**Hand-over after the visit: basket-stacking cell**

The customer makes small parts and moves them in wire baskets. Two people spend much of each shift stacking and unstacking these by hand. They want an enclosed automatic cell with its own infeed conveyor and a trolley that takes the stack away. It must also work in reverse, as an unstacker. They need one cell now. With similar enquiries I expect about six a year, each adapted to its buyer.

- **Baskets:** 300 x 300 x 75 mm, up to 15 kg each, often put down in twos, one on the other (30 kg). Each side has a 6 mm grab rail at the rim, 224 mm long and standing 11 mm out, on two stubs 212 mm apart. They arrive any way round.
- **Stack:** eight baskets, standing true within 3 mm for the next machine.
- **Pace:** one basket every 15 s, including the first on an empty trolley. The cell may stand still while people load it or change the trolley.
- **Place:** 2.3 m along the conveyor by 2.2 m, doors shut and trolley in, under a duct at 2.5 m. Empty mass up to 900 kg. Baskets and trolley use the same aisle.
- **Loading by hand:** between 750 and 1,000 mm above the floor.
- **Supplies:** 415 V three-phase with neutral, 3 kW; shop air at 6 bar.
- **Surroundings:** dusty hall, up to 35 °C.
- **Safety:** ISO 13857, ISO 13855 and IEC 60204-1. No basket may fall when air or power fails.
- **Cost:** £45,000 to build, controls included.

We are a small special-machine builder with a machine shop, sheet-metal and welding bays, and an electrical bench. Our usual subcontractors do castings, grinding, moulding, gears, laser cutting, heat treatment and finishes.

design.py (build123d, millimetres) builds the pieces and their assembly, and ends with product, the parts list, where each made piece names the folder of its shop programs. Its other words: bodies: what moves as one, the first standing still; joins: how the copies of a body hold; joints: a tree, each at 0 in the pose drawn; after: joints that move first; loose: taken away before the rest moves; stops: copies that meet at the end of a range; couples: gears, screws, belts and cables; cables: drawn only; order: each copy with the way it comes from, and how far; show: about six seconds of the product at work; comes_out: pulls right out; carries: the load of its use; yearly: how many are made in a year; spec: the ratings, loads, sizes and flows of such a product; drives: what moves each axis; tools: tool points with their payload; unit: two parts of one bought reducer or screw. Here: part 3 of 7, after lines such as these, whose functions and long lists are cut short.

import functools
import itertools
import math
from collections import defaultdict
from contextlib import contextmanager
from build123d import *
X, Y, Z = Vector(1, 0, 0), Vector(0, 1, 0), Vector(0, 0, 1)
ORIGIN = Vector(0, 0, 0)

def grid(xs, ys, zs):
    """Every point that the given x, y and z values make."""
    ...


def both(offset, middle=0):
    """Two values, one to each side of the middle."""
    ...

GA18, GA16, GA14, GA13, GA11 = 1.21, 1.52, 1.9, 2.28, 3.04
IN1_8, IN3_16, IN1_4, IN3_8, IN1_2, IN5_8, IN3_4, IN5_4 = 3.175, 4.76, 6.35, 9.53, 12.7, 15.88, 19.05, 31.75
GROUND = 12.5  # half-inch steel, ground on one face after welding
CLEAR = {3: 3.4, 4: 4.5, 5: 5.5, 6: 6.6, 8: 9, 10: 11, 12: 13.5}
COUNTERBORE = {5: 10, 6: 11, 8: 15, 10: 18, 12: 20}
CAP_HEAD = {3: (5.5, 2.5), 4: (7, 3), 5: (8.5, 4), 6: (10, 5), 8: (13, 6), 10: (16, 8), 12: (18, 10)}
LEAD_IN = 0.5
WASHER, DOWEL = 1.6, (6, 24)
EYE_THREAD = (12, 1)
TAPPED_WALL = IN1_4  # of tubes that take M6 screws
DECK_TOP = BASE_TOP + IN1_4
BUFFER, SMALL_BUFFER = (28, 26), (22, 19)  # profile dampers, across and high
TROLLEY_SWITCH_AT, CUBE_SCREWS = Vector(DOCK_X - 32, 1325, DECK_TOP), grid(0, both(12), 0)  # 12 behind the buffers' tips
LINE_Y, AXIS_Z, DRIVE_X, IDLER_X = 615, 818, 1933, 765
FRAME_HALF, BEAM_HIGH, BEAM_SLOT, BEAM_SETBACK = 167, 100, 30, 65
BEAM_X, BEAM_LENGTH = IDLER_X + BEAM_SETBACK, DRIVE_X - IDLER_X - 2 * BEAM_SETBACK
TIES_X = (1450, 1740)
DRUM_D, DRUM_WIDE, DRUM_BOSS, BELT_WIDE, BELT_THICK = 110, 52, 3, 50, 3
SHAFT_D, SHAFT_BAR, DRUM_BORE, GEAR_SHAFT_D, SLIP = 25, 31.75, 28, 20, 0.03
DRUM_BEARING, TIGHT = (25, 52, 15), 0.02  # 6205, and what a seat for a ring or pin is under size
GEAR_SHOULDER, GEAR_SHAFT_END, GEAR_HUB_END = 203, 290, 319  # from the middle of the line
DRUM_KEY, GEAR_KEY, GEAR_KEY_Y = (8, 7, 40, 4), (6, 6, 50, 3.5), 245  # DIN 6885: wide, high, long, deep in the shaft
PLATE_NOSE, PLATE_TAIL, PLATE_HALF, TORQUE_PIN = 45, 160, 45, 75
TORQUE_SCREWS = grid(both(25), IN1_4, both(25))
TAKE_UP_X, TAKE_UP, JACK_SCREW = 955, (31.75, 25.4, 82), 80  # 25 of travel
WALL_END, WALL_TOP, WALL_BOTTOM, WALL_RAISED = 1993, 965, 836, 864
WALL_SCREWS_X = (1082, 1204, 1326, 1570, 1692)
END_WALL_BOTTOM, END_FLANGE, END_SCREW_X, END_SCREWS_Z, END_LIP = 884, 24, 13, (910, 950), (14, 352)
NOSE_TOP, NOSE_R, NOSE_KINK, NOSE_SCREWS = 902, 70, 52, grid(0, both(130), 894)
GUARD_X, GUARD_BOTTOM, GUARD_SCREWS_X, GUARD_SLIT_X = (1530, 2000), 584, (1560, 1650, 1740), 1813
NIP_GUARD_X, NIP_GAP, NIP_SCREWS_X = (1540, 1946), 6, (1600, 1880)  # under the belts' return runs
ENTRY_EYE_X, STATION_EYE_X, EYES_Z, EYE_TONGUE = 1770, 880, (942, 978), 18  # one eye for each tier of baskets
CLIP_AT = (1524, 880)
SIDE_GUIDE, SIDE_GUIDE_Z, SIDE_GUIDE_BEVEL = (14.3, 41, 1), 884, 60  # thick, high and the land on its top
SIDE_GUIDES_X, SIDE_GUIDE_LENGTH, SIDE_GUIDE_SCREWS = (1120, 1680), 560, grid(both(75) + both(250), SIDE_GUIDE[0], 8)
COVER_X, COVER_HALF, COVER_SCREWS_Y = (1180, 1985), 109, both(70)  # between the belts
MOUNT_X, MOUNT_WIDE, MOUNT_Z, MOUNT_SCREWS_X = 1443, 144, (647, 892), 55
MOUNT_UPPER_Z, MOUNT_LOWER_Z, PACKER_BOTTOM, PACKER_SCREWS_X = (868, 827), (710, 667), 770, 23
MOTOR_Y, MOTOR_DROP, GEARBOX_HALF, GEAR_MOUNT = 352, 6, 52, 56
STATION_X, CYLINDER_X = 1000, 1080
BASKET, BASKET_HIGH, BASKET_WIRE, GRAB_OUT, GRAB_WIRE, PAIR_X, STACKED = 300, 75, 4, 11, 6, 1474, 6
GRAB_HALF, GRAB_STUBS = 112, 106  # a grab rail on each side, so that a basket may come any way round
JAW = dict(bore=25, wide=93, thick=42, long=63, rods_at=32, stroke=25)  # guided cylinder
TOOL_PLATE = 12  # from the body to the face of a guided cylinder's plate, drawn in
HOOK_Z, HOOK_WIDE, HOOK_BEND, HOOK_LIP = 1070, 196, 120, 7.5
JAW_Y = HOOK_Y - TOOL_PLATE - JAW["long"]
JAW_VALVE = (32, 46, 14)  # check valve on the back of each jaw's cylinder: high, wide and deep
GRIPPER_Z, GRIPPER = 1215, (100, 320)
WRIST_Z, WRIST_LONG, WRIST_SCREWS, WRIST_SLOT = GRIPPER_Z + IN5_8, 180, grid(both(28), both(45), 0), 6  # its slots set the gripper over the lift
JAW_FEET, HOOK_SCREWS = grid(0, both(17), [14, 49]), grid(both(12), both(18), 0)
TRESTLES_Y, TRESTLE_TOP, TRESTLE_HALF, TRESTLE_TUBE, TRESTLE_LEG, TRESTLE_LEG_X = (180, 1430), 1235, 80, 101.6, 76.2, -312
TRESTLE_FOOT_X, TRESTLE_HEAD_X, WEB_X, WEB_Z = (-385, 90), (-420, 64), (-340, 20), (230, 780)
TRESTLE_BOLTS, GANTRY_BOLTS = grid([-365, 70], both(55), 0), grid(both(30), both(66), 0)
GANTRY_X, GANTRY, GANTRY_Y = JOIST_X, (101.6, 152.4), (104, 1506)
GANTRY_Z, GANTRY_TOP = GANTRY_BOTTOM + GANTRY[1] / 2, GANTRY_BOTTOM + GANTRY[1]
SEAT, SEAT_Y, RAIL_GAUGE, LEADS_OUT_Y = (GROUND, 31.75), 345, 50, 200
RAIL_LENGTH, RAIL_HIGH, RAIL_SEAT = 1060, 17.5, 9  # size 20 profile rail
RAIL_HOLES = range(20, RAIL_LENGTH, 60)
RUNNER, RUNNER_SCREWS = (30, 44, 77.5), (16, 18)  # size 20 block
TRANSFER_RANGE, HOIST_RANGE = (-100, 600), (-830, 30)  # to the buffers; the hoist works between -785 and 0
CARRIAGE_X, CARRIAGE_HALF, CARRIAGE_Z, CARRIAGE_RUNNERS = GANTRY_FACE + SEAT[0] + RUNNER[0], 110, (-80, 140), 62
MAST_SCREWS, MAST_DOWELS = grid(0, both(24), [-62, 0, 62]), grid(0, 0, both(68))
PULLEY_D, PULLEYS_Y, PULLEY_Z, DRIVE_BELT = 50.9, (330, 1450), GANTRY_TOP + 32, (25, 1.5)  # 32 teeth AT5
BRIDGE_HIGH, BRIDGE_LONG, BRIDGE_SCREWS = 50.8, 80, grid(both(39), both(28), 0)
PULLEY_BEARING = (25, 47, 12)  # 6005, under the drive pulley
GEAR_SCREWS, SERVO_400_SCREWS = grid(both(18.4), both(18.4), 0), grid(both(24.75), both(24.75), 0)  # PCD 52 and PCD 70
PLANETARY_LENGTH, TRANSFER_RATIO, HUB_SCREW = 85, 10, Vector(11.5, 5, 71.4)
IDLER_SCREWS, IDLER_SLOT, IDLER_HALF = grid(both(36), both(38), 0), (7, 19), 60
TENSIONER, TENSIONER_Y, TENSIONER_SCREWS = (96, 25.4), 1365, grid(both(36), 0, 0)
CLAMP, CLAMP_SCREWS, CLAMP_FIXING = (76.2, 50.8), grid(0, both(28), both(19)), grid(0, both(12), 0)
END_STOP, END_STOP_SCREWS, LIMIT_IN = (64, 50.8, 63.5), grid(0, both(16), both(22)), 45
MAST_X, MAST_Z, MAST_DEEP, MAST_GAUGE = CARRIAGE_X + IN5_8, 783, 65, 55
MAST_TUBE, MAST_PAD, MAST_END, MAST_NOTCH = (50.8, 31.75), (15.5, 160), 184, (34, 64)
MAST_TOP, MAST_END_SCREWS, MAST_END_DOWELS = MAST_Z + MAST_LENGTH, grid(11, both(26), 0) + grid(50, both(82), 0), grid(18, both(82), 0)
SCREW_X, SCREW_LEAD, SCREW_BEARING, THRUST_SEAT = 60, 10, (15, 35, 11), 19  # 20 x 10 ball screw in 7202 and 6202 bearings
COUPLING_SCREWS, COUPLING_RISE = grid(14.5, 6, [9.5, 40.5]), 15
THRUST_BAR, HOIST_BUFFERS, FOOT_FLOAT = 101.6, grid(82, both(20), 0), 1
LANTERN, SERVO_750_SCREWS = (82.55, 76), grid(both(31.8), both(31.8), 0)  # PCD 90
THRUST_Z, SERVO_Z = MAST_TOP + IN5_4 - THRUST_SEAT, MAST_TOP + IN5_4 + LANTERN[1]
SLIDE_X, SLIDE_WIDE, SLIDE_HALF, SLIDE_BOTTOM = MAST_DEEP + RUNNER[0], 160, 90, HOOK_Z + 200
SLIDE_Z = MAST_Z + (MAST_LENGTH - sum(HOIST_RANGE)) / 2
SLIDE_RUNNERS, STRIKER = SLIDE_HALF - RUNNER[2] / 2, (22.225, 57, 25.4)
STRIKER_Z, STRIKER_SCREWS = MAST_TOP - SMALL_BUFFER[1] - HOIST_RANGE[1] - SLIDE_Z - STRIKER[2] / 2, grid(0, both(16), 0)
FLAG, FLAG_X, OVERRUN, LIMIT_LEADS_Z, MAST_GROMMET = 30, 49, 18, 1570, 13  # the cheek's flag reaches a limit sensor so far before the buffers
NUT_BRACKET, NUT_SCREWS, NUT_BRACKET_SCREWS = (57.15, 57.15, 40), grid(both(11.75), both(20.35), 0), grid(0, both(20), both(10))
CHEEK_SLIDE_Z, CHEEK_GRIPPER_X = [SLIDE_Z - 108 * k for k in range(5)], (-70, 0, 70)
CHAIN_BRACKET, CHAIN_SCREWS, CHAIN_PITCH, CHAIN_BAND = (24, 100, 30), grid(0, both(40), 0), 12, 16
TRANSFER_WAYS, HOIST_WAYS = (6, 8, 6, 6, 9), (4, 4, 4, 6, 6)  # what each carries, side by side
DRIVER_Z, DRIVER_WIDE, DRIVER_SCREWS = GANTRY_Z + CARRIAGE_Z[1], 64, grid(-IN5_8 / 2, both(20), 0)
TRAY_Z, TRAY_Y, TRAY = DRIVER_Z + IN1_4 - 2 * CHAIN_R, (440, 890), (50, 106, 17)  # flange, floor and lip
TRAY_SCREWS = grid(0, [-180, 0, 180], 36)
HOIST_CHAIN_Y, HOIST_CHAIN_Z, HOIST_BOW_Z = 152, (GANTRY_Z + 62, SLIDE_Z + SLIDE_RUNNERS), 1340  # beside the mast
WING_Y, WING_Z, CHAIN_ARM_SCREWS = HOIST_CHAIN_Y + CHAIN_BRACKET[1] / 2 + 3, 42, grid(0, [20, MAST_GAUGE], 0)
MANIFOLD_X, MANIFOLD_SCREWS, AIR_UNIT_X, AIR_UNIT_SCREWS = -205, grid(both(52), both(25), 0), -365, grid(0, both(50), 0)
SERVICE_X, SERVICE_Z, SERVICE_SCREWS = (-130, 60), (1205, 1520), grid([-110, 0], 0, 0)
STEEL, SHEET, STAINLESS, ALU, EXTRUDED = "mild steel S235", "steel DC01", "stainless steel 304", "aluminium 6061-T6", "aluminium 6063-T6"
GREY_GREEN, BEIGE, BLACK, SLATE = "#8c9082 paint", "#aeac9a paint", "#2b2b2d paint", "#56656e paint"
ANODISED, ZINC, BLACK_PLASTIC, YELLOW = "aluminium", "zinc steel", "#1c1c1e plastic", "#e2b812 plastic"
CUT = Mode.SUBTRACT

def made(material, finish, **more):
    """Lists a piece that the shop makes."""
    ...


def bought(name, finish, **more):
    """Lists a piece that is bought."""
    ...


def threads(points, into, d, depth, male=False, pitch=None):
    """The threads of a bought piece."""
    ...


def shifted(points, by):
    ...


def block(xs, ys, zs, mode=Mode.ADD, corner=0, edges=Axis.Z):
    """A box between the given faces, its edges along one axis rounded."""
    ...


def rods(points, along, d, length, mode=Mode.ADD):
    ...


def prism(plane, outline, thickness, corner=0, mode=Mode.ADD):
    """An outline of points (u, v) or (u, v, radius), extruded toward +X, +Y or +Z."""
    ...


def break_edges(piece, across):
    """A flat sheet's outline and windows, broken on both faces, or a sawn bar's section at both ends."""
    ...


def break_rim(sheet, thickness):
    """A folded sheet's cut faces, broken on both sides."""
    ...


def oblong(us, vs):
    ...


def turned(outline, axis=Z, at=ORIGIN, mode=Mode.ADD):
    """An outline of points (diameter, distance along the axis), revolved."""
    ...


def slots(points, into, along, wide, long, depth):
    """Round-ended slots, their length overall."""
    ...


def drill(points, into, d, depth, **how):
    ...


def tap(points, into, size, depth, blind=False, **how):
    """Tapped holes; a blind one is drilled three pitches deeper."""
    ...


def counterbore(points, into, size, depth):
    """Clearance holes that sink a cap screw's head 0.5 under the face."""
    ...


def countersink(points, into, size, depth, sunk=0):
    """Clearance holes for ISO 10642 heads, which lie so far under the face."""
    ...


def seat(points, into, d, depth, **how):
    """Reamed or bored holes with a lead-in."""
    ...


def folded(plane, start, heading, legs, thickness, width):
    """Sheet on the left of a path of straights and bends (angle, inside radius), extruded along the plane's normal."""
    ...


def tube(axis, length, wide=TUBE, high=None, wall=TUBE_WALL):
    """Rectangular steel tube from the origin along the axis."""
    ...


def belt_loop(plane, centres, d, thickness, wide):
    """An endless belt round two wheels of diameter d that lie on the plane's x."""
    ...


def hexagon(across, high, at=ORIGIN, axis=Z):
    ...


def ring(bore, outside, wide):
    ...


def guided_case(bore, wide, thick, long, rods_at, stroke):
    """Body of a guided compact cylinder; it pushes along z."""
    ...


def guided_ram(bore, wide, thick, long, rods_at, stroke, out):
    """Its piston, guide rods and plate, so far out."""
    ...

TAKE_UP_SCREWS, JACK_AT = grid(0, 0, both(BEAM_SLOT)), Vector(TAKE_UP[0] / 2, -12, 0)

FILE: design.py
@made(STEEL, ZINC)
def make_take_up_block():
    with BuildPart() as stop:
        block(both(TAKE_UP[0] / 2), (-TAKE_UP[1], 0), both(TAKE_UP[2] / 2))
        drill(TAKE_UP_SCREWS, -Y, CLEAR[6], TAKE_UP[1])
        tap([JACK_AT], -X, 8, TAKE_UP[0])
    return stop.part


def side_sheet(outline):
    """A sheet on the conveyor's side, given in the cell's x and z and drawn about the drive shaft."""
    prism(Plane.XZ, [(x - DRIVE_X, z - AXIS_Z, *radius) for x, z, *radius in outline], GA11)


def side_points(xs, zs):
    return shifted(grid(xs, 0, zs), (-DRIVE_X, 0, -AXIS_Z))


PLATE_CUT = DRIVE_X - PLATE_TAIL - 2
WALL_HOLES, WALL_END_HOLES = side_points(WALL_SCREWS_X, AXIS_Z + BEAM_SLOT), side_points(WALL_END - END_SCREW_X, END_SCREWS_Z)
GUARD_HOLES = side_points(GUARD_SCREWS_X, AXIS_Z - BEAM_SLOT)
NIP_Z = AXIS_Z - DRUM_D / 2 - BELT_THICK - NIP_GAP
NIP_HOLES = side_points(NIP_SCREWS_X, NIP_Z - END_FLANGE + 10)
PACKER_HOLES = grid(both(PACKER_SCREWS_X), 0, both(BEAM_SLOT))


def wall(eyes, below=(), above=()):
    """The eyes screw in flush with its inner face."""
    step, (d, pitch) = TAKE_UP_X + 25, EYE_THREAD
    side_sheet([(BEAM_X, WALL_RAISED, 3), (step, WALL_RAISED, 3), (step, WALL_BOTTOM, 3), *below, (PLATE_CUT, WALL_BOTTOM), (PLATE_CUT, WALL_RAISED),
                (WALL_END, WALL_RAISED, 3), (WALL_END, WALL_TOP), *above, (BEAM_X, WALL_TOP, 20)])
    drill(WALL_HOLES, Y, CLEAR[6], GA11)
    drill(WALL_END_HOLES, Y, CLEAR[4], GA11)
    tap(side_points([x + p.X for x in SIDE_GUIDES_X for p in SIDE_GUIDE_SCREWS], SIDE_GUIDE_Z + SIDE_GUIDE_SCREWS[0].Z), Y, 3, GA11)
    tap(eyes, Y, d, GA11, pitch=pitch)


@made(STEEL, BLACK)
def make_front_wall():
    (left, right), (before, behind), top = both(MOUNT_WIDE / 2, MOUNT_X), both(EYE_TONGUE, STATION_EYE_X), EYES_Z[1] + EYE_TONGUE
    with BuildPart() as sheet:
        wall(side_points(STATION_EYE_X, EYES_Z), [(left, WALL_BOTTOM, 3), (left, PACKER_BOTTOM, 3), (right, PACKER_BOTTOM, 3), (right, WALL_BOTTOM, 3)],
             [(behind, WALL_TOP, 3), (behind, top, 8), (before, top, 8), (before, WALL_TOP, 3)])
        drill(shifted(PACKER_HOLES, X * (MOUNT_X - DRIVE_X)), Y, CLEAR[6], GA11)
        tap(side_points(*CLIP_AT), Y, 4, GA11)
        break_edges(sheet, Axis.Y)
    return sheet.part


@made(STEEL, BLACK)
def make_rear_wall():
    with BuildPart() as sheet:
        wall(side_points(ENTRY_EYE_X, EYES_Z[0]))
        break_edges(sheet, Axis.Y)
    return sheet.part


@bought("P-clip 10 mm, stainless, for an M4 screw", "stainless steel", material=STAINLESS)
def make_wall_clip():
    with BuildPart() as clip:
        block(both(6), (-1, 0), (-6, 24), corner=2, edges=Axis.Y)
        turned([(10, -6), (12, -6), (12, 6), (10, 6)], X, Vector(0, -6.2, 22))
        rods([ORIGIN], -Y, CLEAR[4], 1, CUT)
    return clip.part


GUIDE_SUNK = 0.7
GUIDE_SECTION = [(0, 0), (SIDE_GUIDE[0], 0), (SIDE_GUIDE[0], SIDE_GUIDE[1] - (SIDE_GUIDE[0] - SIDE_GUIDE[2]) * math.tan(math.radians(SIDE_GUIDE_BEVEL))), (SIDE_GUIDE[2], SIDE_GUIDE[1]), (0, SIDE_GUIDE[1])]


@made("acetal (POM)", BLACK_PLASTIC)
def make_guide_strip():
    """Bevelled up to the wall: a basket that is set down aside slides to the middle, within 2.7 mm."""
    with BuildPart() as strip:
        prism(Plane.YZ.offset(-SIDE_GUIDE_LENGTH / 2), GUIDE_SECTION, SIDE_GUIDE_LENGTH)
        countersink(SIDE_GUIDE_SCREWS, -Y, 3, SIDE_GUIDE[0], GUIDE_SUNK)
    return strip.part


COVER_HOLES = grid(TIES_X, COVER_SCREWS_Y, IN3_16)


@made(ALU, ANODISED)
def make_cover_plate():
    """Keeps fingers from the drive shaft, from above."""
    with BuildPart() as plate:
        prism(Plane.XY, oblong([x - DRIVE_X for x in COVER_X], both(COVER_HALF)), IN3_16, 6)
        countersink(shifted(COVER_HOLES, X * -DRIVE_X), -Z, 6, IN3_16)
    return plate.part


def guard(corner):
    left, right = GUARD_X
    nose, under = DRIVE_X + PLATE_NOSE + 2, AXIS_Z - PLATE_HALF - 2
    side_sheet([(left, GUARD_BOTTOM, 8), (right, GUARD_BOTTOM, corner), (right, WALL_RAISED - 1, 3), (nose, WALL_RAISED - 1, 3), (nose, under, 20), (PLATE_CUT, under, 3), (PLATE_CUT, WALL_BOTTOM - 1), (left, WALL_BOTTOM - 1, 3)])
    drill(GUARD_HOLES, Y, CLEAR[6], GA11)
    drill(NIP_HOLES, Y, CLEAR[4], GA11)


@made(STEEL, "#66706c paint")
def make_front_guard():
    with BuildPart() as sheet:
        guard(12)
        slots(side_points(GUARD_SLIT_X, GUARD_BOTTOM + 76), Y, Z, 4, 120, GA11)
        break_edges(sheet, Axis.Y)
    return sheet.part


@made(STEEL, "#3e403e paint")
def make_rear_guard():
    with BuildPart() as sheet:
        guard(45)
        break_edges(sheet, Axis.Y)
    return sheet.part


@made(SHEET, BLACK)
def make_nip_guard():
    """Shuts the underside from the nose cover back, where the belts run onto the drive drums; drawn about the drive shaft."""
    leg, turn = END_FLANGE - 2 * GA14, (90, GA14)
    with BuildPart() as sheet:
        folded(Plane.YZ.offset(NIP_GUARD_X[0] - DRIVE_X), (FRAME_HALF, NIP_Z - AXIS_Z - END_FLANGE), 90, [leg, turn, 2 * FRAME_HALF - 4 * GA14, turn, leg], GA14, NIP_GUARD_X[1] - NIP_GUARD_X[0])
        break_rim(sheet, GA14)
        for side in (-1, 1):
            drill(shifted(NIP_HOLES, Y * side * FRAME_HALF), Y * -side, CLEAR[4], GA14)
    return sheet.part


@made(SHEET, BLACK)
def make_end_wall():
    leg, turn = END_FLANGE - 2 * GA14, (90, GA14)
    with BuildPart() as sheet:
        folded(Plane.XY, (-END_FLANGE, -FRAME_HALF), 0, [leg, turn, 2 * FRAME_HALF - 4 * GA14, turn, leg], GA14, WALL_TOP - END_WALL_BOTTOM)
        for side in (-1, 1):
            drill(grid(-END_SCREW_X, side * FRAME_HALF, [z - END_WALL_BOTTOM for z in END_SCREWS_Z]), Y * -side, CLEAR[4], GA14)
        drill(shifted(NOSE_SCREWS, Z * -END_WALL_BOTTOM), -X, CLEAR[4], GA14)
    return sheet.part


@made(SHEET, BLACK)
def make_end_lip():
    with BuildPart() as strip:
        prism(Plane.XY, oblong((4 - END_LIP[0], 4), both(END_LIP[1] / 2)), GA14, 2)
        break_edges(strip, Axis.Z)
    return strip.part


@made(STAINLESS, "stainless steel")
def make_nose_cover():
    with BuildPart() as sheet:
        folded(Plane.XZ.offset(1 - FRAME_HALF), (0, 0), -90, [18, (NOSE_KINK, GA16), 4, (-90 - NOSE_KINK, NOSE_R), 6], GA16, 2 * FRAME_HALF - 2)
        break_rim(sheet, GA16)
        drill(shifted(NOSE_SCREWS, Z * -NOSE_TOP), X, CLEAR[4], GA16)
    return sheet.part


MOUNT_UPPER = grid(both(MOUNT_SCREWS_X), 0, [z - AXIS_Z for z in MOUNT_UPPER_Z])
MOUNT_LOWER = grid(both(MOUNT_SCREWS_X), 0, [z - AXIS_Z for z in MOUNT_LOWER_Z])


@made(STEEL, GREY_GREEN)
def make_packer():
    with BuildPart() as plate:
        prism(Plane.XZ.offset(IN5_8), oblong(both(MOUNT_WIDE / 2), (PACKER_BOTTOM - AXIS_Z, MOUNT_Z[1] - AXIS_Z)), IN5_8, 5)
        counterbore(shifted(PACKER_HOLES, Y * -IN5_8), Y, 6, IN5_8)
        tap(shifted(MOUNT_UPPER, Y * -IN5_8), Y, 8, IN5_8)
    return plate.part


@made(STEEL, "#72746a paint")
def make_mounting_plate():
    with BuildPart() as plate:
        prism(Plane.XZ.offset(IN3_4), oblong(both(MOUNT_WIDE / 2), [z - AXIS_Z for z in MOUNT_Z]), IN3_4, 5)
        counterbore(shifted(MOUNT_UPPER + MOUNT_LOWER, Y * -IN3_4), Y, 8, IN3_4)
    return plate.part


GEARMOTOR = "geared motor, right angle, 0.37 kW, 415 V, 40:1, hollow shaft 20"
GEAR_TAPS = shifted(TORQUE_SCREWS, Y * (GEAR_MOUNT - IN1_4))
MOTOR_GLAND = Vector(-236, -50, -93)
RATING_PLATE = (both(44, -225), (-70, -69), both(23, -MOTOR_DROP))

@bought(GEARMOTOR, SLATE, grams=11500, threads=threads(GEAR_TAPS, -Y, 6, 12) + threads([MOTOR_GLAND], Y, 25, 12, pitch=1.5))
def make_gearmotor():
    """Drawn about its output shaft; the motor lies toward -x."""
    axis, frame = Z * -MOTOR_DROP, (-310, -140)
    with BuildPart() as case:
        block((-66, 70), both(GEARBOX_HALF), (-68, 56), corner=26, edges=Axis.Y)
        chamfer(case.faces().sort_by(Axis.Y)[0].edges(), 7)
        block(both(36), (0, GEAR_MOUNT), both(36), corner=10, edges=Axis.Y)
        rods([Vector(66, -GEARBOX_HALF, -44)], Y, 56, 36, CUT)
        prism(Plane.XZ.offset(GEARBOX_HALF + 3), [(-50, 22, 10), (-50, -22, 10), (0, -52, 30), (60, 0, 16), (0, 54, 30)], 6)
        turned([(0, -GEARBOX_HALF - 10), (72, -GEARBOX_HALF - 10), (84, -GEARBOX_HALF), (0, -GEARBOX_HALF)], Y)
        turned([(0, -50), (96, -50), (96, -68), (110, -68), (110, -80), (104, -82), (104, -108), (116, -112), (136, -138), (0, -138)], X, axis)
        block((frame[0], frame[1] + 2), both(69), both(69, axis.Z), corner=36, edges=Axis.X)
        turned([(0, frame[0]), (132, frame[0]), (132, -316), (142, -316), (142, -358), (134, -372), (116, -378), (0, -378)], X, axis)
        for z, side in itertools.product(range(-40, 41, 10), (-1, 1)):
            block((frame[0] + 8, frame[1] - 12), (side * (59 - abs(z) / 5), side * 70), both(2.8, axis.Z + z), CUT)
        block(RATING_PLATE[0], (-69, -50), RATING_PLATE[2])
        rods([axis + X * -378 + Y.rotate(Axis.X, turn) * 36 for turn in range(0, 360, 30)], X, 12, 4, CUT)
        block((-288, -184), both(50), (-114, -60), corner=12)
        rods([MOTOR_GLAND + X * -36], -Y, 24, 3)
        # seams of the adapter and of the terminal box's lid
        turned([(107, -75), (112, -75), (112, -73.5), (107, -73.5)], X, axis, CUT)
        block((-290, -182), both(52), (-110, -109), CUT)
        block((-287, -185), both(49), (-110, -109), corner=11)
        # tie bolts of the end shield, bolts of the adapter, and the gearbox's ribs
        for turn in range(45, 360, 90):
            boss = axis + Y.rotate(Axis.X, turn) * 66
            rods([boss + X * -146], X, 15, 22)
            hexagon(10, 4, boss + X * -124, X)
            hexagon(10, 12, axis + Y.rotate(Axis.X, turn - 20) * 53 + X * -92, X)
        for z in range(-38, -13, 8):
            block((-66, -52), (-GEARBOX_HALF, 9 - GEARBOX_HALF), both(2, z), CUT)
        rods([Y * -70], Y, 35.1, 140, CUT)
        rods([Y * -30], Y, 70, 60, CUT)
        rods(GEAR_TAPS, -Y, 6, 12, CUT)
        rods([MOTOR_GLAND], Y, 25, 12, CUT)
    return case.part


@bought(GEARMOTOR, "steel", grams=900)
def make_gearmotor_output():
    front, rear = LINE_Y - GEAR_HUB_END - MOTOR_Y, LINE_Y - GEAR_SHOULDER - MOTOR_Y
    with BuildPart() as hub:
        turned([(GEAR_SHAFT_D, front), (35, front), (35, -29.9), (69, -29.9), (69, 29.9), (35, 29.9), (35, rear), (GEAR_SHAFT_D, rear)], Y)
        block(both(GEAR_KEY[0] / 2), (front, rear), (0, GEAR_SHAFT_D / 2 + 2.8), CUT)
    return hub.part


@bought("rating plate 88 x 46, self-adhesive", "#8e8c84 paint", material=ALU)
def make_rating_plate():
    with BuildPart() as plate:
        block(*RATING_PLATE, corner=3, edges=Axis.Y)
    return plate.part


@bought("conduit gland M25 x 1.5", "chrome", grams=60, threads=threads([ORIGIN], Y, 25, 9, male=True, pitch=1.5))
def make_motor_gland():
    with BuildPart() as gland:
        hexagon(30, 8, axis=-Y)
        turned([(18, 9), (25, 9), (25, 0), (28, 0), (28, -18), (22, -23), (18, -23)], Y)
        rods([ORIGIN], -Y, 18, 8, CUT)
    return gland.part


@made(STEEL, SLATE)
def make_torque_arm():
    with BuildPart() as arm:
        prism(Plane.XZ, [(40, -38, 10), (40, 38, 10), (-40, 38, 10), (-TORQUE_PIN - 20, 16, 12), (-TORQUE_PIN - 20, -16, 12), (-40, -38, 10)], IN1_4)
        drill([ORIGIN], Y, 38, IN1_4)
        drill(TORQUE_SCREWS, -Y, CLEAR[6], IN1_4)
        seat(grid(-TORQUE_PIN, IN1_4, 0), -Y, 19.5, IN1_4)  # squeezes the bush
    return arm.part


@bought("rubber bush 10 x 20 x 12", "black rubber", material="rubber NR")
def make_torque_bush():
    with BuildPart() as bush:
        ring(10, 20, 12)
    return bush.part


def dowel(d, length):
    turned([(0, 0), (0.8 * d, 0), (d, 0.1 * d), (d, length - 0.1 * d), (0.8 * d, length), (0, length)])


@bought("hardened dowel pin ISO 8734, 10 m6 x 32", "steel")
def make_torque_pin():
    with BuildPart() as pin:
        dowel(10, 32)
    return pin.part


@made(STAINLESS, "stainless steel")
def make_shaft_washer():
    with BuildPart() as washer:
        rods([ORIGIN], Z, 30, IN3_16)
        drill([ORIGIN], Z, CLEAR[6], IN3_16)
    return washer.part


@bought("photoelectric sensor M12, diffuse, 24 V PNP", "nickel", grams=25, threads=threads([ORIGIN], Z, 12, 45, male=True, pitch=1))
def make_photo_eye():
    with BuildPart() as sensor:
        turned([(0, 0), (12, 0), (12, 45), (10, 45), (10, 55), (0, 55)])
    return sensor.part


@bought("ISO4035 M12x1", ZINC)
def make_thin_nut():
    with BuildPart() as nut:
        hexagon(18, 6)
        rods([ORIGIN], Z, 12, 6, CUT)
    return nut.part


def cube():
    block(both(20), both(20), (0, 40), corner=4)
    rods(CUBE_SCREWS, Z, CLEAR[5], 40, CUT)
    rods(shifted(CUBE_SCREWS, Z * 10), Z, COUNTERBORE[5], 40, CUT)


@bought("inductive sensor, 40 mm cube, 15 mm range on steel, 24 V PNP", "#e07818 plastic", grams=110)
def make_cube_sensor():
    with BuildPart() as sensor:
        cube()
    return sensor.part


@bought("inductive safety switch, 40 mm cube, 20 mm range on steel, 24 V, two channels", YELLOW, grams=130)
def make_trolley_switch():
    with BuildPart() as switch:
        cube()
    return switch.part


@bought("wire basket 300 x 300 x 75", "#b4b6b6 paint", material=STAINLESS, grams=1100, prop=True)
def make_basket():
    half, cells = BASKET / 2, [(k - 3.5) * 34 for k in range(8)]
    with BuildPart() as basket:  # square wires
        block(both(half), both(half), (0, BASKET_HIGH), corner=14)
        block(both(half - BASKET_WIRE), both(half - BASKET_WIRE), (BASKET_WIRE, BASKET_HIGH), CUT, 10)
        with Locations(*grid(cells, cells, 0)):
            Box(29, 29, 2 * BASKET_WIRE, mode=CUT)
        for turn, rows in ((0, grid(cells, 0, (15, 37.5, 60))), (90, grid(0, cells, (15, 37.5, 60)))):
            with Locations(*rows):
                Box(27, 2 * BASKET, 16, rotation=(0, 0, turn), mode=CUT)
        for out, along in ((X, Y), (Y, X), (-X, Y), (-Y, X)):
            rim = Z * (BASKET_HIGH - GRAB_WIRE / 2)
            rods([rim + out * (half + GRAB_OUT) - along * GRAB_HALF], along, GRAB_WIRE, 2 * GRAB_HALF)
            rods([rim + out * (half - 1) + along * stub for stub in both(GRAB_STUBS)], out, BASKET_WIRE, GRAB_OUT + 1)
    return basket.part


# ---------------------------------------------------------------- gantry

TRESTLE_POST = TRESTLE_TOP - DECK_TOP - IN1_2
PALE = "#a9aca4 paint"


@made(STEEL, PALE)
def make_trestle_foot():
    with BuildPart() as plate:
        prism(Plane.XY, oblong(TRESTLE_FOOT_X, both(TRESTLE_HALF)), IN1_2, 10)
        drill(TRESTLE_BOLTS, Z, CLEAR[12], IN1_2)
    return plate.part


@made(STEEL, PALE)
def make_trestle_column():
    with BuildPart() as column:
        tube(Z, TRESTLE_POST, TRESTLE_TUBE, wall=IN1_8)
    return column.part


@made(STEEL, PALE)
def make_trestle_leg():
    with BuildPart() as column:
        tube(Z, TRESTLE_POST, TRESTLE_LEG, TRESTLE_TUBE, IN1_8)
    return column.part


@made(STEEL, PALE)
def make_trestle_web():
    with BuildPart() as web:
        prism(Plane.XZ.offset(GA11), oblong(WEB_X, (0, WEB_Z[1] - WEB_Z[0])), GA11, 20)
    return web.part


@made(STEEL, PALE)
def make_trestle_head():
    with BuildPart() as plate:
        prism(Plane.XY, oblong(TRESTLE_HEAD_X, both(TRESTLE_HALF)), IN1_2, 3)
        drill(GANTRY_BOLTS, Z, CLEAR[12], IN1_2)
        tap(shifted(MANIFOLD_SCREWS, (MANIFOLD_X, 0, IN1_2)) + shifted(AIR_UNIT_SCREWS, (AIR_UNIT_X, 0, IN1_2)), -Z, 6, IN1_2)
        tap(shifted(SERVICE_SCREWS, (0, -TRESTLE_HALF, IN1_2 / 2)), Y, 6, 12, blind=True)
        break_edges(plate, Axis.Z)
    return plate.part


END_STOPS_Y = [LINE_Y + end + way * (CARRIAGE_HALF + BUFFER[1] + END_STOP[1] / 2) for end, way in zip(TRANSFER_RANGE, (-1, 1))]
LIMITS_Y = [LINE_Y + end + way * (CARRIAGE_HALF - LIMIT_IN) for end, way in zip(TRANSFER_RANGE, (-1, 1))]


@made(STEEL, PALE)
def make_gantry_beam():
    face, top, start = GANTRY[0] / 2, GANTRY[1] / 2, GANTRY_Y[0]
    with BuildPart() as beam:
        tube(Y, GANTRY_Y[1] - start, GANTRY[1], GANTRY[0], TAPPED_WALL)
        for y, pattern in ((PULLEYS_Y[0], BRIDGE_SCREWS), (PULLEYS_Y[1], IDLER_SCREWS), (TENSIONER_Y, TENSIONER_SCREWS)):
            tap(shifted(pattern, (0, y - start, top)), -Z, 6, TAPPED_WALL)
        tap([p + Vector(face, y - start, 0) for y in END_STOPS_Y for p in END_STOP_SCREWS], -X, 6, TAPPED_WALL)
        tap([p + Vector(face, y - start, 0) for y in LIMITS_Y for p in CUBE_SCREWS], -X, 5, TAPPED_WALL)
        tap(shifted(TRAY_SCREWS, (-face, sum(TRAY_Y) / 2 - start, TRAY_Z - GANTRY_Z)), X, 6, TAPPED_WALL)
        drill(grid(face, [y - start for y in LIMITS_Y], 0), -X, 8, TAPPED_WALL)
        drill(grid(0, LEADS_OUT_Y - start, top), -Z, 20, TAPPED_WALL)
    return beam.part


@made(STEEL, PALE)
def make_gantry_foot():
    with BuildPart() as plate:
        prism(Plane.XY, oblong(both(GANTRY[0] / 2 + 10), both(TRESTLE_HALF)), IN5_8, 6)
        tap(GANTRY_BOLTS, Z, 12, IN5_8)
    return plate.part


@made(STEEL, PALE)
def make_rail_seat():
    with BuildPart() as bar:
        block((0, SEAT[0]), (0, RAIL_LENGTH), both(SEAT[1] / 2))
        tap(grid(SEAT[0], RAIL_HOLES, 0), -X, 5, SEAT[0])
    return bar.part


RAIL_SECTION = [(0, -10), (7, -10), (9.5, -7.5), (12, -7.5), (14, -10), (16.5, -10), (RAIL_HIGH, -9)]


@bought("profile rail size 20 x 1060", "steel", grams=2340)
def make_rail():
    with BuildPart() as rail:
        prism(Plane.XY, RAIL_SECTION + [(x, -y) for x, y in RAIL_SECTION[::-1]], RAIL_LENGTH)
        rods(grid(0, 0, RAIL_HOLES), X, 6, RAIL_HIGH, CUT)
        rods(grid(RAIL_SEAT, 0, RAIL_HOLES), X, 9.5, RAIL_HIGH, CUT)
    return rail.part


RUNNER_TAPS = grid(RUNNER[0], both(RUNNER_SCREWS[0]), both(RUNNER_SCREWS[1]))


@bought("sealed runner block size 20", "steel", grams=300, threads=threads(RUNNER_TAPS, -X, 5, 8))
def make_runner_block():
    groove = [(x + 0.04 * (x == RAIL_HIGH), y - 0.04) for x, y in RAIL_SECTION]
    with BuildPart() as runner:
        block((4.6, RUNNER[0]), both(RUNNER[1] / 2), both(25))
        block((4.6, RUNNER[0] - 0.5), both(RUNNER[1] / 2 - 1), both(RUNNER[2] / 2))
        prism(Plane.XY.offset(-RUNNER[2] / 2), groove + [(x, -y) for x, y in groove[::-1]], RUNNER[2], mode=CUT)
        rods(RUNNER_TAPS, -X, 5, 8, CUT)
    return runner.part


CARRIAGE_HOLES = grid(IN5_8, [y for c in both(CARRIAGE_RUNNERS) for y in both(RUNNER_SCREWS[1], c)], [z for c in both(RAIL_GAUGE) for z in both(RUNNER_SCREWS[0], c)])
CLAMP_HOLES = shifted(CLAMP_FIXING, (IN5_8, 0, PULLEY_Z - GANTRY_Z))
BELT_FACE = GANTRY_X + PULLEY_D / 2 + DRIVE_BELT[1]


@made(ALU, ANODISED)
def make_carriage_plate():
    """Its wing carries the fixed end of the hoist's chain, and passes over the rear end stop."""
    low, top = CARRIAGE_Z
    with BuildPart() as plate:
        prism(Plane.YZ, [(-CARRIAGE_HALF, low), (CARRIAGE_HALF, low), (CARRIAGE_HALF, WING_Z), (WING_Y, WING_Z), (WING_Y, top), (-CARRIAGE_HALF, top)], IN5_8, 8)
        counterbore(CARRIAGE_HOLES, -X, 5, IN5_8)
        counterbore(CLAMP_HOLES, -X, 6, IN5_8)
        tap(shifted(MAST_SCREWS, X * IN5_8), -X, 8, IN5_8)
        seat(shifted(MAST_DOWELS, X * IN5_8), -X, DOWEL[0] - TIGHT, IN5_8)
        tap(shifted(CHAIN_SCREWS, (IN5_8, HOIST_CHAIN_Y, HOIST_CHAIN_Z[0] - GANTRY_Z)), -X, 5, IN5_8)
        tap(shifted(DRIVER_SCREWS, (IN5_8, 0, top)), -Z, 6, 17, blind=True)
    return plate.part


@made(ALU, ANODISED)
def make_belt_anchor():
    reach = CARRIAGE_X - BELT_FACE
    with BuildPart() as anchor:
        block((0, reach), both(CLAMP[0] / 2), both(CLAMP[1] / 2))
        tap(CLAMP_SCREWS, X, 5, 14, blind=True)
        tap(shifted(CLAMP_FIXING, X * reach), -X, 6, 14, blind=True)
    return anchor.part


@bought("clamp plate for toothed belt 25 AT5", ANODISED, material=ALU)
def make_belt_clamp():
    with BuildPart() as plate:
        block((-8, 0), both(CLAMP[0] / 2), both(CLAMP[1] / 2))
        block((-DRIVE_BELT[1], 0), both(CLAMP[0] / 2), both(DRIVE_BELT[0] / 2 + 0.5), CUT)
        rods(CLAMP_SCREWS, -X, CLEAR[5], 8, CUT)
    return plate.part


@made(ALU, ANODISED)
def make_pulley_plate():
    """Holds the bearing under the drive pulley, which takes two thirds of the belt's 1000 N off the gearbox's shaft."""
    _, outside, wide = PULLEY_BEARING
    with BuildPart() as plate:
        prism(Plane.XY, oblong(both(GANTRY[0] / 2), both(BRIDGE_LONG / 2)), IN5_8, 5)
        drill([Z * IN5_8], -Z, outside - 6, IN5_8, flat=True)
        seat([Z * IN5_8], -Z, outside, wide + FOOT_FLOAT, flat=True)
        drill(BRIDGE_SCREWS, Z, CLEAR[6], IN5_8)
    return plate.part


@bought("BEARING 6005", "steel")
def make_pulley_bearing_inner_ring():
    with BuildPart() as race:
        ring(PULLEY_BEARING[0], 32, PULLEY_BEARING[2])
    return race.part


@bought("BEARING 6005", "steel")
def make_pulley_bearing_outer_ring():
    with BuildPart() as race:
        ring(32.1, *PULLEY_BEARING[1:])
    return race.part


PIER_HIGH = BRIDGE_HIGH - IN5_8


@made(ALU, ANODISED)
def make_bridge_pier():
    with BuildPart() as bar:
        block(both(IN1_2 / 2), both(BRIDGE_LONG / 2), (0, PIER_HIGH))
        drill([Vector(0, p.Y, PIER_HIGH) for p in BRIDGE_SCREWS[:2]], -Z, CLEAR[6], PIER_HIGH)
    return bar.part


@made(ALU, ANODISED)
def make_gearbox_plate():
    with BuildPart() as plate:
        prism(Plane.XY, oblong(both(GANTRY[0] / 2), both(BRIDGE_LONG / 2)), IN1_2, 5)
        seat([Z * IN1_2], -Z, 40, IN1_2, flat=True)
        drill(GEAR_SCREWS, Z, CLEAR[5], IN1_2)
        drill(BRIDGE_SCREWS, Z, CLEAR[6], IN1_2)
    return plate.part


def pinch(points, size, reach):
    """A slit toward +x at each point, with a seat and a thread for the screw that closes it; the screw's head bears at the point."""
    for point in points:
        block((0, reach), both(0.75), both(1.9 * size, point.Z), CUT)
    rods(points, Y, CAP_HEAD[size][0] + 0.5, reach, CUT)
    rods(points, -Y, CLEAR[size], points[0].Y, CUT)
    rods(points, -Y, size, reach + points[0].Y, CUT)


PLANETARY = "planetary gearbox size 60, 10:1"


@bought(PLANETARY, "#303236 paint", grams=750, threads=threads(GEAR_SCREWS, Z, 5, 10) + threads(shifted(SERVO_400_SCREWS, Z * PLANETARY_LENGTH), -Z, 5, 12))
def make_planetary_case():
    with BuildPart() as case:
        turned([(0, -3), (39.97, -3), (39.97, 0), (60, 0), (60, PLANETARY_LENGTH), (0, PLANETARY_LENGTH)])
        block(both(30), both(30), (PLANETARY_LENGTH - 32, PLANETARY_LENGTH), corner=4)
        turned([(0, -3), (14.1, -3), (14.1, 12), (40, 12), (40, 52), (26.1, 52), (26.1, 62), (40, 62), (40, PLANETARY_LENGTH - 4), (50, PLANETARY_LENGTH - 4), (50, PLANETARY_LENGTH), (0, PLANETARY_LENGTH)], mode=CUT)
        rods([HUB_SCREW], Y, 8, 30, CUT)
        rods(GEAR_SCREWS, Z, 5, 10, CUT)
        rods(shifted(SERVO_400_SCREWS, Z * PLANETARY_LENGTH), -Z, 5, 12, CUT)
    return case.part


PULLEY_DROP = GANTRY_TOP + BRIDGE_HIGH + IN1_2 - PULLEY_Z


@bought(PLANETARY, "steel", grams=250)
def make_planetary_output():
    with BuildPart() as shaft:
        turned([(0, -46), (14, -46), (14, 12.1), (39.9, 12.1), (39.9, 38), (0, 38)])
        block((-9, 0), both(2.5), both(11, -PULLEY_DROP))
    return shaft.part


@bought(PLANETARY, "steel", grams=100, threads=threads([HUB_SCREW - Y * 5.75], -Y, 4, 11))
def make_planetary_input():
    with BuildPart() as sleeve_hub:
        turned([(0, 38.1), (39, 38.1), (39, 51.9), (26, 51.9), (26, 63.8), (35, 63.8), (35, PLANETARY_LENGTH - 6), (14, PLANETARY_LENGTH - 6), (14, 54), (0, 54)])
        pinch([HUB_SCREW], 4, 18)
    return sleeve_hub.part


def servo_case(square, length, spigot, shaft, screws, size):
    """Flange on z = 0, shaft toward -z; the corners are relieved for the screws."""
    half = square / 2
    block(both(half), both(half), (0, 10), corner=4)
    cut_corner = 0.31 * square
    prism(Plane.XY, [p for x, y in ((1, 1), (-1, 1), (-1, -1), (1, -1)) for p in [(x * half, y * (half - cut_corner)), (x * (half - cut_corner), y * half)][::x * y]], length)
    rods([ORIGIN], -Z, spigot - 0.03, 3)
    block((-half - 14, 0), both(12), (length - 30, length - 8))
    block((-half - 14, 0), both(12), (length - 70, length - 48))
    rods([Z * -3], Z, shaft + 0.1, 20, CUT)
    rods([Z * 14], Z, 0.55 * square, length - 50, CUT)
    rods(screws, Z, CLEAR[size], 10, CUT)


def servo_rotor(square, length, shaft, out):
    turned([(0, -out), (shaft, -out), (shaft, 14.1), (0.55 * square - 0.6, 14.1), (0.55 * square - 0.6, length - 36.1), (0, length - 36.1)])


SERVO_400 = "servo motor 400 W, 230 V, 1.27 N m, 3000 rpm, absolute encoder, 24 V spring brake"
SERVO_750 = "servo motor 750 W, 230 V, 2.4 N m, 3000 rpm, absolute encoder, 24 V spring brake"
SERVO_400_LENGTH, SERVO_750_LENGTH = 160, 165


@bought(SERVO_400, BLACK, grams=1400)
def make_transfer_stator():
    with BuildPart() as case:
        servo_case(60, SERVO_400_LENGTH, 50, 14, SERVO_400_SCREWS, 5)
    return case.part


@bought(SERVO_400, "steel", grams=350)
def make_transfer_rotor():
    with BuildPart() as rotor:
        servo_rotor(60, SERVO_400_LENGTH, 14, 30)
    return rotor.part


def pulley(bore):
    flange, half = PULLEY_D + 5, DRIVE_BELT[0] / 2 + 1
    turned([(bore, -half - 1.5), (flange, -half - 1.5), (flange, -half), (PULLEY_D, -half), (PULLEY_D, half), (flange, half), (flange, half + 1.5), (bore, half + 1.5)])
    with PolarLocations(PULLEY_D / 2, 32, 360 / 64):
        Box(2.4, 2.6, 2 * half, mode=CUT)


PULLEY_HUB = GANTRY_TOP + IN5_8 - PULLEY_Z


@bought("toothed pulley 32 AT5 x 25, bore 14 with keyway, hub 25 k5", ANODISED, material=ALU, threads=threads([X * PULLEY_D / 2], -X, 5, PULLEY_D / 2 - 7))
def make_drive_pulley():
    with BuildPart() as wheel:
        pulley(14)
        journal, end = PULLEY_BEARING[0] + TIGHT / 2, PULLEY_HUB - PULLEY_BEARING[2]
        turned([(14, -15), (30, -15), (30, PULLEY_HUB), (journal, PULLEY_HUB), (journal, end + LEAD_IN), (journal - 2 * LEAD_IN, end), (14, end)])
        block((-9.3, 0), both(2.5), both(16), CUT)
        rods([ORIGIN], X, 5, PULLEY_D, CUT)
    return wheel.part


IDLER = "toothed idler 32 AT5 x 25 on two sealed bearings"
IDLER_RISE = PULLEY_Z - GANTRY_TOP - IN1_2


@bought(IDLER, ANODISED, grams=130)
def make_idler_pulley():
    with BuildPart() as wheel:
        pulley(20.1)
    return wheel.part


@bought(IDLER, "steel", grams=110)
def make_idler_hub():
    with BuildPart() as hub:
        turned([(9, -IDLER_RISE), (28, -IDLER_RISE), (28, -15.1), (20, -15.1), (20, 15.1), (28, 15.1), (28, 21), (9, 21)])
    return hub.part


@made(ALU, ANODISED)
def make_idler_plate():
    """Slotted, to tension the belt."""
    with BuildPart() as plate:
        prism(Plane.XY, oblong(both(GANTRY[0] / 2 + 3), both(IDLER_HALF)), IN1_2, 5)
        slots(IDLER_SCREWS, Z, Y, *IDLER_SLOT, IN1_2)
        tap([Z * IN1_2], -Z, 8, IN1_2)
    return plate.part


TENSIONER_JACK = Vector(0, -TENSIONER[1] / 2, IN1_2 / 2)


@made(STEEL, ZINC)
def make_tensioner_block():
    """Its jack screw pushes the idler plate along the slots, and keeps it there."""
    with BuildPart() as stop:
        block(both(TENSIONER[0] / 2), both(TENSIONER[1] / 2), (0, IN1_2))
        drill(TENSIONER_SCREWS, Z, CLEAR[6], IN1_2)
        tap([TENSIONER_JACK], Y, 6, TENSIONER[1])
    return stop.part


@bought("toothed belt 25 AT5 x 2400, steel cord, its ends in the clamp, 500 N a run", "#d8d4c4 rubber", material="TPU")
def make_transfer_belt():
    with BuildPart() as belt:
        belt_loop(Plane.XY, PULLEYS_Y[1] - PULLEYS_Y[0], PULLEY_D, DRIVE_BELT[1], DRIVE_BELT[0])
    return belt.part


BUFFER_AT = Vector(END_STOP[0] - BUFFER[0] / 2, END_STOP[1] / 2, 0)


@made(ALU, ANODISED)
def make_end_stop():
    with BuildPart() as stop:
        block((0, END_STOP[0]), both(END_STOP[1] / 2), both(END_STOP[2] / 2))
        drill(shifted(END_STOP_SCREWS, X * END_STOP[0]), -X, CLEAR[6], END_STOP[0])
        tap([BUFFER_AT], -Y, 6, 13, blind=True)
    return stop.part


# ---------------------------------------------------------------- hoist and gripper

SCREW_AT = X * SCREW_X
MAST_HOLES = shifted(MAST_SCREWS, X * MAST_PAD[0])
HOIST_LIMITS_Z = [SLIDE_Z + end + way * (FLAG / 2 - OVERRUN) for end, way in zip(HOIST_RANGE, (-1, 1))]


@made(STEEL, PALE)
def make_front_mast_tube():
    """Carries the hoist's two limit sensors, and their leads inside it."""
    (deep, wide), foot = MAST_TUBE, MAST_Z + GROUND
    limits = grid(0, -wide / 2, [z - foot for z in HOIST_LIMITS_Z])
    with BuildPart() as column:
        tube(Z, RAIL_LENGTH, deep, wide, IN1_8)
        tap([limit + Z * p.Y for limit in limits for p in CUBE_SCREWS], Y, 5, IN1_8)
        drill(limits, Y, 8, IN1_8)
        drill(grid(-deep / 2, 0, LIMIT_LEADS_Z - foot), X, MAST_GROMMET, IN1_8)
    return column.part


@bought("grommet for a 13 mm hole in a 3 mm wall", "black rubber", material="rubber EPDM")
def make_mast_grommet():
    hole, bore = MAST_GROMMET, MAST_GROMMET - 3
    with BuildPart() as grommet:
        turned([(bore, -2), (hole + 3, -2), (hole + 3, 0), (hole, 0), (hole, IN1_8), (hole + 1, IN1_8), (hole + 1, IN1_8 + 2), (bore, IN1_8 + 2)], X)
    return grommet.part


@made(STEEL, PALE)
def make_rear_mast_tube():
    with BuildPart() as column:
        tube(Z, RAIL_LENGTH, *MAST_TUBE, IN1_8)
    return column.part


@made(STEEL, PALE)
def make_mast_pad():
    """Joins the two tubes; its back is ground after welding, parallel to the rail seats."""
    thick, high = MAST_PAD
    with BuildPart() as plate:
        prism(Plane.YZ, oblong(both(MAST_GAUGE - MAST_TUBE[1] / 2), both(high / 2)), thick)
        drill(MAST_HOLES, -X, CLEAR[8], thick)
        seat(MAST_DOWELS, X, DOWEL[0] + TIGHT, thick)
    return plate.part


@made(STEEL, PALE)
def make_mast_end():
    """Ground after welding, square to the rail seats; the notch lets the ball nut through."""
    front, half, (notch, notch_half) = MAST_DEEP - 1, MAST_END / 2, (MAST_NOTCH[0], MAST_NOTCH[1] / 2)
    with BuildPart() as plate:
        prism(Plane.XY, [(1, -half), (front, -half), (front, -notch_half), (notch, -notch_half), (notch, notch_half), (front, notch_half), (front, half), (1, half)], GROUND, 3)
        tap(shifted(MAST_END_SCREWS, Z * GROUND), -Z, 6, GROUND)
        seat(shifted(MAST_END_DOWELS, Z * GROUND), -Z, DOWEL[0] - TIGHT, GROUND)
    return plate.part


@bought("hardened dowel pin ISO 8734, 6 m6 x 24", "steel")
def make_dowel():
    with BuildPart() as pin:
        dowel(*DOWEL)
    return pin.part


def housing(reach, thick, seat_depth, corner=0):
    prism(Plane.XY, oblong((0, reach), both(MAST_END / 2)), thick, corner)
    drill([SCREW_AT + Z * thick], -Z, SCREW_BEARING[1] - 5, thick, flat=True)
    seat([SCREW_AT + Z * thick], -Z, SCREW_BEARING[1], seat_depth, flat=True)
    drill(shifted(MAST_END_SCREWS, Z * thick), -Z, CLEAR[6], thick)
    seat(shifted(MAST_END_DOWELS, Z * thick), -Z, DOWEL[0] + TIGHT, thick)


@made(ALU, ANODISED)
def make_thrust_housing():
    with BuildPart() as plate:
        housing(THRUST_BAR, IN5_4, THRUST_SEAT)
        tap(shifted(SERVO_750_SCREWS, SCREW_AT + Z * IN5_4), -Z, 6, 17, blind=True)
        tap(HOIST_BUFFERS, Z, 6, 13, blind=True)
    return plate.part


@made(ALU, ANODISED)
def make_foot_housing():
    """The bearing floats in its seat: only the thrust pair locates the screw."""
    with BuildPart() as plate:
        housing(SLIDE_X - 2, IN3_4, SCREW_BEARING[2] + FOOT_FLOAT, 5)
        tap(shifted(HOIST_BUFFERS, Z * IN3_4), -Z, 6, IN3_4)
    return plate.part


LANTERN_FLOOR, LANTERN_WINDOWS = 12, [Vector(p.X, LANTERN[0] / 2, p.Z + COUPLING_RISE) for p in COUPLING_SCREWS]


@made(ALU, ANODISED)
def make_motor_lantern():
    """Shuts in the thrust bearings' outer rings and centres the servo; the two side holes let a key reach the coupling's screws."""
    square, high = LANTERN
    with BuildPart() as lantern:
        prism(Plane.XY, oblong(both(square / 2), both(square / 2)), high)
        drill([ORIGIN], Z, SCREW_BEARING[1] - 5, LANTERN_FLOOR, flat=True)
        seat([ORIGIN], Z, SCREW_BEARING[1], 2 * SCREW_BEARING[2] - THRUST_SEAT, flat=True)
        drill([Z * high], -Z, 50, high - LANTERN_FLOOR, flat=True)
        seat([Z * high], -Z, 70, 4, flat=True)
        drill(shifted(SERVO_750_SCREWS, Z * high), -Z, CLEAR[6], high)
        drill(LANTERN_WINDOWS, -Y, 10, 28)
    return lantern.part


THRUST_BEARING = "angular-contact ball bearing 7202, 15 x 35 x 11"


@bought(THRUST_BEARING, "steel", grams=16)
def make_thrust_inner_ring():
    with BuildPart() as race:
        ring(SCREW_BEARING[0], 22, SCREW_BEARING[2])
    return race.part


@bought(THRUST_BEARING, "steel", grams=30)
def make_thrust_outer_ring():
    with BuildPart() as race:
        ring(22.1, SCREW_BEARING[1], SCREW_BEARING[2])
    return race.part


@bought("BEARING 6202", "steel")
def make_foot_bearing_inner_ring():
    with BuildPart() as race:
        ring(SCREW_BEARING[0], 21.4, SCREW_BEARING[2])
    return race.part


@bought("BEARING 6202", "steel")
def make_foot_bearing_outer_ring():
    with BuildPart() as race:
        ring(21.5, SCREW_BEARING[1], SCREW_BEARING[2])
    return race.part


BALL_SCREW = "ball screw 20 x 10 with flanged nut and machined ends"
LOCK_NUT_Z = THRUST_Z + 2 * SCREW_BEARING[2] - MAST_Z
SCREW_END = LOCK_NUT_Z + 35


@bought(BALL_SCREW, "steel", grams=2600, threads=threads([Z * (LOCK_NUT_Z - 1)], Z, 15, 10, male=True, pitch=1))
def make_ball_screw():
    shoulder = THRUST_Z - MAST_Z
    with BuildPart() as screw:
        turned([(0, -12), (14, -12), (15, -11.5), (15, 0), (20, 0), (20, shoulder), (15, shoulder), (15, LOCK_NUT_Z + 9), (12, LOCK_NUT_Z + 9), (12, SCREW_END - 0.5), (11, SCREW_END), (0, SCREW_END)])
    return screw.part


@bought(BALL_SCREW, "steel", grams=320)
def make_ball_nut():
    with BuildPart() as nut:
        turned([(20.1, -10), (58, -10), (58, 0), (35.97, 0), (35.97, NUT_BRACKET[2] + 4), (20.1, NUT_BRACKET[2] + 4)])
        block(both(22), both(30), both(60), Mode.INTERSECT)
        rods(NUT_SCREWS, -Z, CLEAR[6], 10, CUT)
    return nut.part


@bought("self-locking bearing nut M15 x 1", "blackened steel", threads=threads([ORIGIN], Z, 15, 7, pitch=1))
def make_bearing_nut():
    with BuildPart() as nut:
        turned([(15, 0), (21, 0), (21, 1), (25, 1), (25, 7), (15, 7)])
    return nut.part


@bought("clamping jaw coupling 40 x 50, bores 12 and 19", ANODISED, grams=140, threads=threads(shifted(COUPLING_SCREWS, Y * -6.75), -Y, 5, 12))
def make_coupling():
    with BuildPart() as coupling:
        turned([(12, 0), (40, 0), (40, 19), (36, 19), (36, 31), (40, 31), (40, 50), (19, 50), (19, 25), (12, 25)])
        pinch(COUPLING_SCREWS, 5, 20)
    return coupling.part


@bought(SERVO_750, BLACK, grams=2700)
def make_hoist_stator():
    with BuildPart() as case:
        servo_case(80, SERVO_750_LENGTH, 70, 19, SERVO_750_SCREWS, 6)
    return case.part


@bought(SERVO_750, "steel", grams=800)
def make_hoist_rotor():
    with BuildPart() as rotor:
        servo_rotor(80, SERVO_750_LENGTH, 19, 35)
    return rotor.part


@made(ALU, ANODISED)
def make_striker():
    """On the slide's back, between the runner blocks: it meets two buffers, which take 22 J against the hoist's 10."""
    deep, wide, high = STRIKER
    with BuildPart() as stop:
        block((-deep, 0), both(wide / 2), both(high / 2))
        tap(STRIKER_SCREWS, -X, 6, 13, blind=True)
    return stop.part


@made(ALU, ANODISED)
def make_nut_bracket():
    face = SLIDE_X - SCREW_X
    with BuildPart() as bracket:
        prism(Plane.XY, oblong((face - NUT_BRACKET[0], face), both(NUT_BRACKET[1] / 2)), NUT_BRACKET[2])
        seat([ORIGIN], Z, 36, NUT_BRACKET[2], flat=True)
        tap(NUT_SCREWS, Z, 6, 14, blind=True)
        tap(shifted(NUT_BRACKET_SCREWS, (face, 0, NUT_BRACKET[2] / 2)), -X, 6, 13, blind=True)
    return bracket.part


SLIDE_HOLES = grid(IN5_8, [y for c in both(MAST_GAUGE) for y in both(RUNNER_SCREWS[0], c)], [z for c in both(SLIDE_RUNNERS) for z in both(RUNNER_SCREWS[1], c)])


STRIKER_HOLES = [p + Vector(IN5_8, 0, z) for z in both(STRIKER_Z) for p in STRIKER_SCREWS]


@made(ALU, ANODISED)
def make_slide_plate():
    half = SLIDE_WIDE / 2
    with BuildPart() as plate:
        prism(Plane.YZ, oblong(both(half), (SLIDE_BOTTOM - SLIDE_Z, SLIDE_HALF)), IN5_8, 3)
        counterbore(SLIDE_HOLES, -X, 5, IN5_8)
        counterbore(shifted(NUT_BRACKET_SCREWS, X * IN5_8) + STRIKER_HOLES, -X, 6, IN5_8)
        tap(shifted(CHAIN_ARM_SCREWS, (IN5_8, 0, HOIST_CHAIN_Z[1] - SLIDE_Z)), -X, 5, IN5_8)
        for side in (-1, 1):
            tap(grid(IN5_8 / 2, side * half, [z - SLIDE_Z for z in CHEEK_SLIDE_Z]), Y * -side, 6, 18, blind=True)
    return plate.part


SLIDE_BACK = MAST_X + SLIDE_X - STATION_X

CHEEK_SLIDE_HOLES, CHEEK_WRIST_HOLES = grid(SLIDE_BACK + IN5_8 / 2, 0, [z - WRIST_Z for z in CHEEK_SLIDE_Z]), grid(CHEEK_GRIPPER_X, 0, IN5_8 / 2)


@made(ALU, "#dfe1e2 paint")
def make_cheek():
    """Takes the gripper's moment right up to the runner blocks; the flag at its top works the limit sensors."""
    back, heel, top, tip = SLIDE_BACK, SLIDE_BOTTOM - WRIST_Z, SLIDE_Z + FLAG / 2 - WRIST_Z, WRIST_LONG / 2
    flag = back - SLIDE_X + FLAG_X
    with BuildPart() as cheek:
        prism(Plane.XZ, [(back, heel, 5), (back + 60, heel, 40), (-tip - 30, 0, 40), (tip, 0, 5), (tip, 45, 20), (back + 45, top, 30), (flag, top, 3), (flag, top - FLAG, 3), (back, top - FLAG, 5)], IN3_8)
        prism(Plane.XZ, [(back + 50, heel + 45), (15, 55), (back + 50, top - 85)], IN3_8, 15, CUT)
        drill(CHEEK_SLIDE_HOLES + CHEEK_WRIST_HOLES, Y, CLEAR[6], IN3_8)
    return cheek.part


@made(ALU, ANODISED)
def make_wrist_plate():
    """Between the cheeks; the gripper hangs in its slots."""
    half = SLIDE_WIDE / 2
    with BuildPart() as plate:
        prism(Plane.XY, oblong(both(WRIST_LONG / 2), both(half)), IN5_8, 5)
        drill([ORIGIN], Z, 22 + 2 * WRIST_SLOT, IN5_8)
        slots(WRIST_SCREWS, Z, X, CLEAR[8], CLEAR[8] + 2 * WRIST_SLOT, IN5_8)
        for side in (-1, 1):
            tap(shifted(CHEEK_WRIST_HOLES, Y * side * half), Y * -side, 6, 18, blind=True)
    return plate.part


GRIPPER_HOLES = [[Vector(p.Y, side * (JAW_Y + p.Z), IN5_8) for p in JAW_FEET] for side in (-1, 1)]


@made(ALU, ANODISED)
def make_gripper_plate():
    with BuildPart() as plate:
        prism(Plane.XY, oblong(both(GRIPPER[0] / 2), both(GRIPPER[1] / 2)), IN5_8, 10)
        drill(sum(GRIPPER_HOLES, []), -Z, CLEAR[6], IN5_8)
        drill([Z * IN5_8], -Z, 12.5, IN5_8)
        tap(shifted(WRIST_SCREWS, Z * IN5_8), -Z, 8, IN5_8)
    return plate.part


JAW_CYLINDER = "guided air cylinder 25 x 25 with a double pilot check valve, vented by hand, and two reed switches"
JAW_TAPS, JAW_FACE = shifted(JAW_FEET, X * JAW["thick"] / 2), JAW["long"] + TOOL_PLATE


@bought(JAW_CYLINDER, ANODISED, grams=650, threads=threads(JAW_TAPS, -X, 6, 11))
def make_jaw_cylinder():
    with BuildPart() as case:
        guided_case(**JAW)
        block(both(JAW_VALVE[0] / 2), both(JAW_VALVE[1] / 2), (-JAW_VALVE[2], 0), corner=3)
        rods(JAW_TAPS, -X, 6, 11, CUT)
    return case.part


@bought(JAW_CYLINDER, "steel", grams=450, threads=threads(shifted(HOOK_SCREWS, Z * JAW_FACE), -Z, 6, 10))
def make_jaw_ram():
    with BuildPart() as ram:
        guided_ram(**JAW, out=0)
        rods(shifted(HOOK_SCREWS, Z * JAW_FACE), -Z, 6, 10, CUT)
    return ram.part


HOOK_HOLES = [Vector(0, p.Y, p.X) for p in HOOK_SCREWS]
HOOK_DROP = GRIPPER_Z - JAW["thick"] / 2 - HOOK_Z


@made(STAINLESS, "stainless steel")
def make_hook():
    """Drawn about the middle of the cylinder's plate. Its upturned lip seats the basket's rail, and stands between the rail's two stubs."""
    top = JAW["thick"] / 2 - 1
    with BuildPart() as hook:
        folded(Plane.XZ.offset(-HOOK_WIDE / 2), (0, top), -90, [top + HOOK_DROP - GA11, (-HOOK_BEND, GA11), HOOK_LIP], GA11, HOOK_WIDE)
        drill(HOOK_HOLES, X, CLEAR[6], GA11)
    return hook.part


# ---------------------------------------------------------------- energy chains and sensor boxes

CHAIN_HOLES = grid(CHAIN_BRACKET[0] / 2, [CHAIN_PITCH * way for way in range(-2, 3)], 0)


def chain_bracket(ways):
    """The end of a chain, with the comb that holds its leads; they run along z."""
    thick, wide, long = CHAIN_BRACKET
    block((0, thick), both(wide / 2), both(long / 2), corner=3, edges=Axis.X)
    for point, d in zip(CHAIN_HOLES, ways):
        rods([point - Z * long / 2], Z, d, long, CUT)
    rods(CHAIN_SCREWS, X, CLEAR[5], thick, CUT)


@bought("end bracket with strain relief, for the energy chain 16 x 64, R75, 660 long", BLACK_PLASTIC, material="PA6")
def make_transfer_chain_bracket():
    with BuildPart() as bracket:
        chain_bracket(TRANSFER_WAYS)
    return bracket.part


@bought("end bracket with strain relief, for the energy chain 16 x 64, R48, 630 long", BLACK_PLASTIC, material="PA6")
def make_hoist_chain_bracket():
    with BuildPart() as bracket:
        chain_bracket(HOIST_WAYS)
    return bracket.part


GANTRY_BACK = GANTRY_X - GANTRY[0] / 2
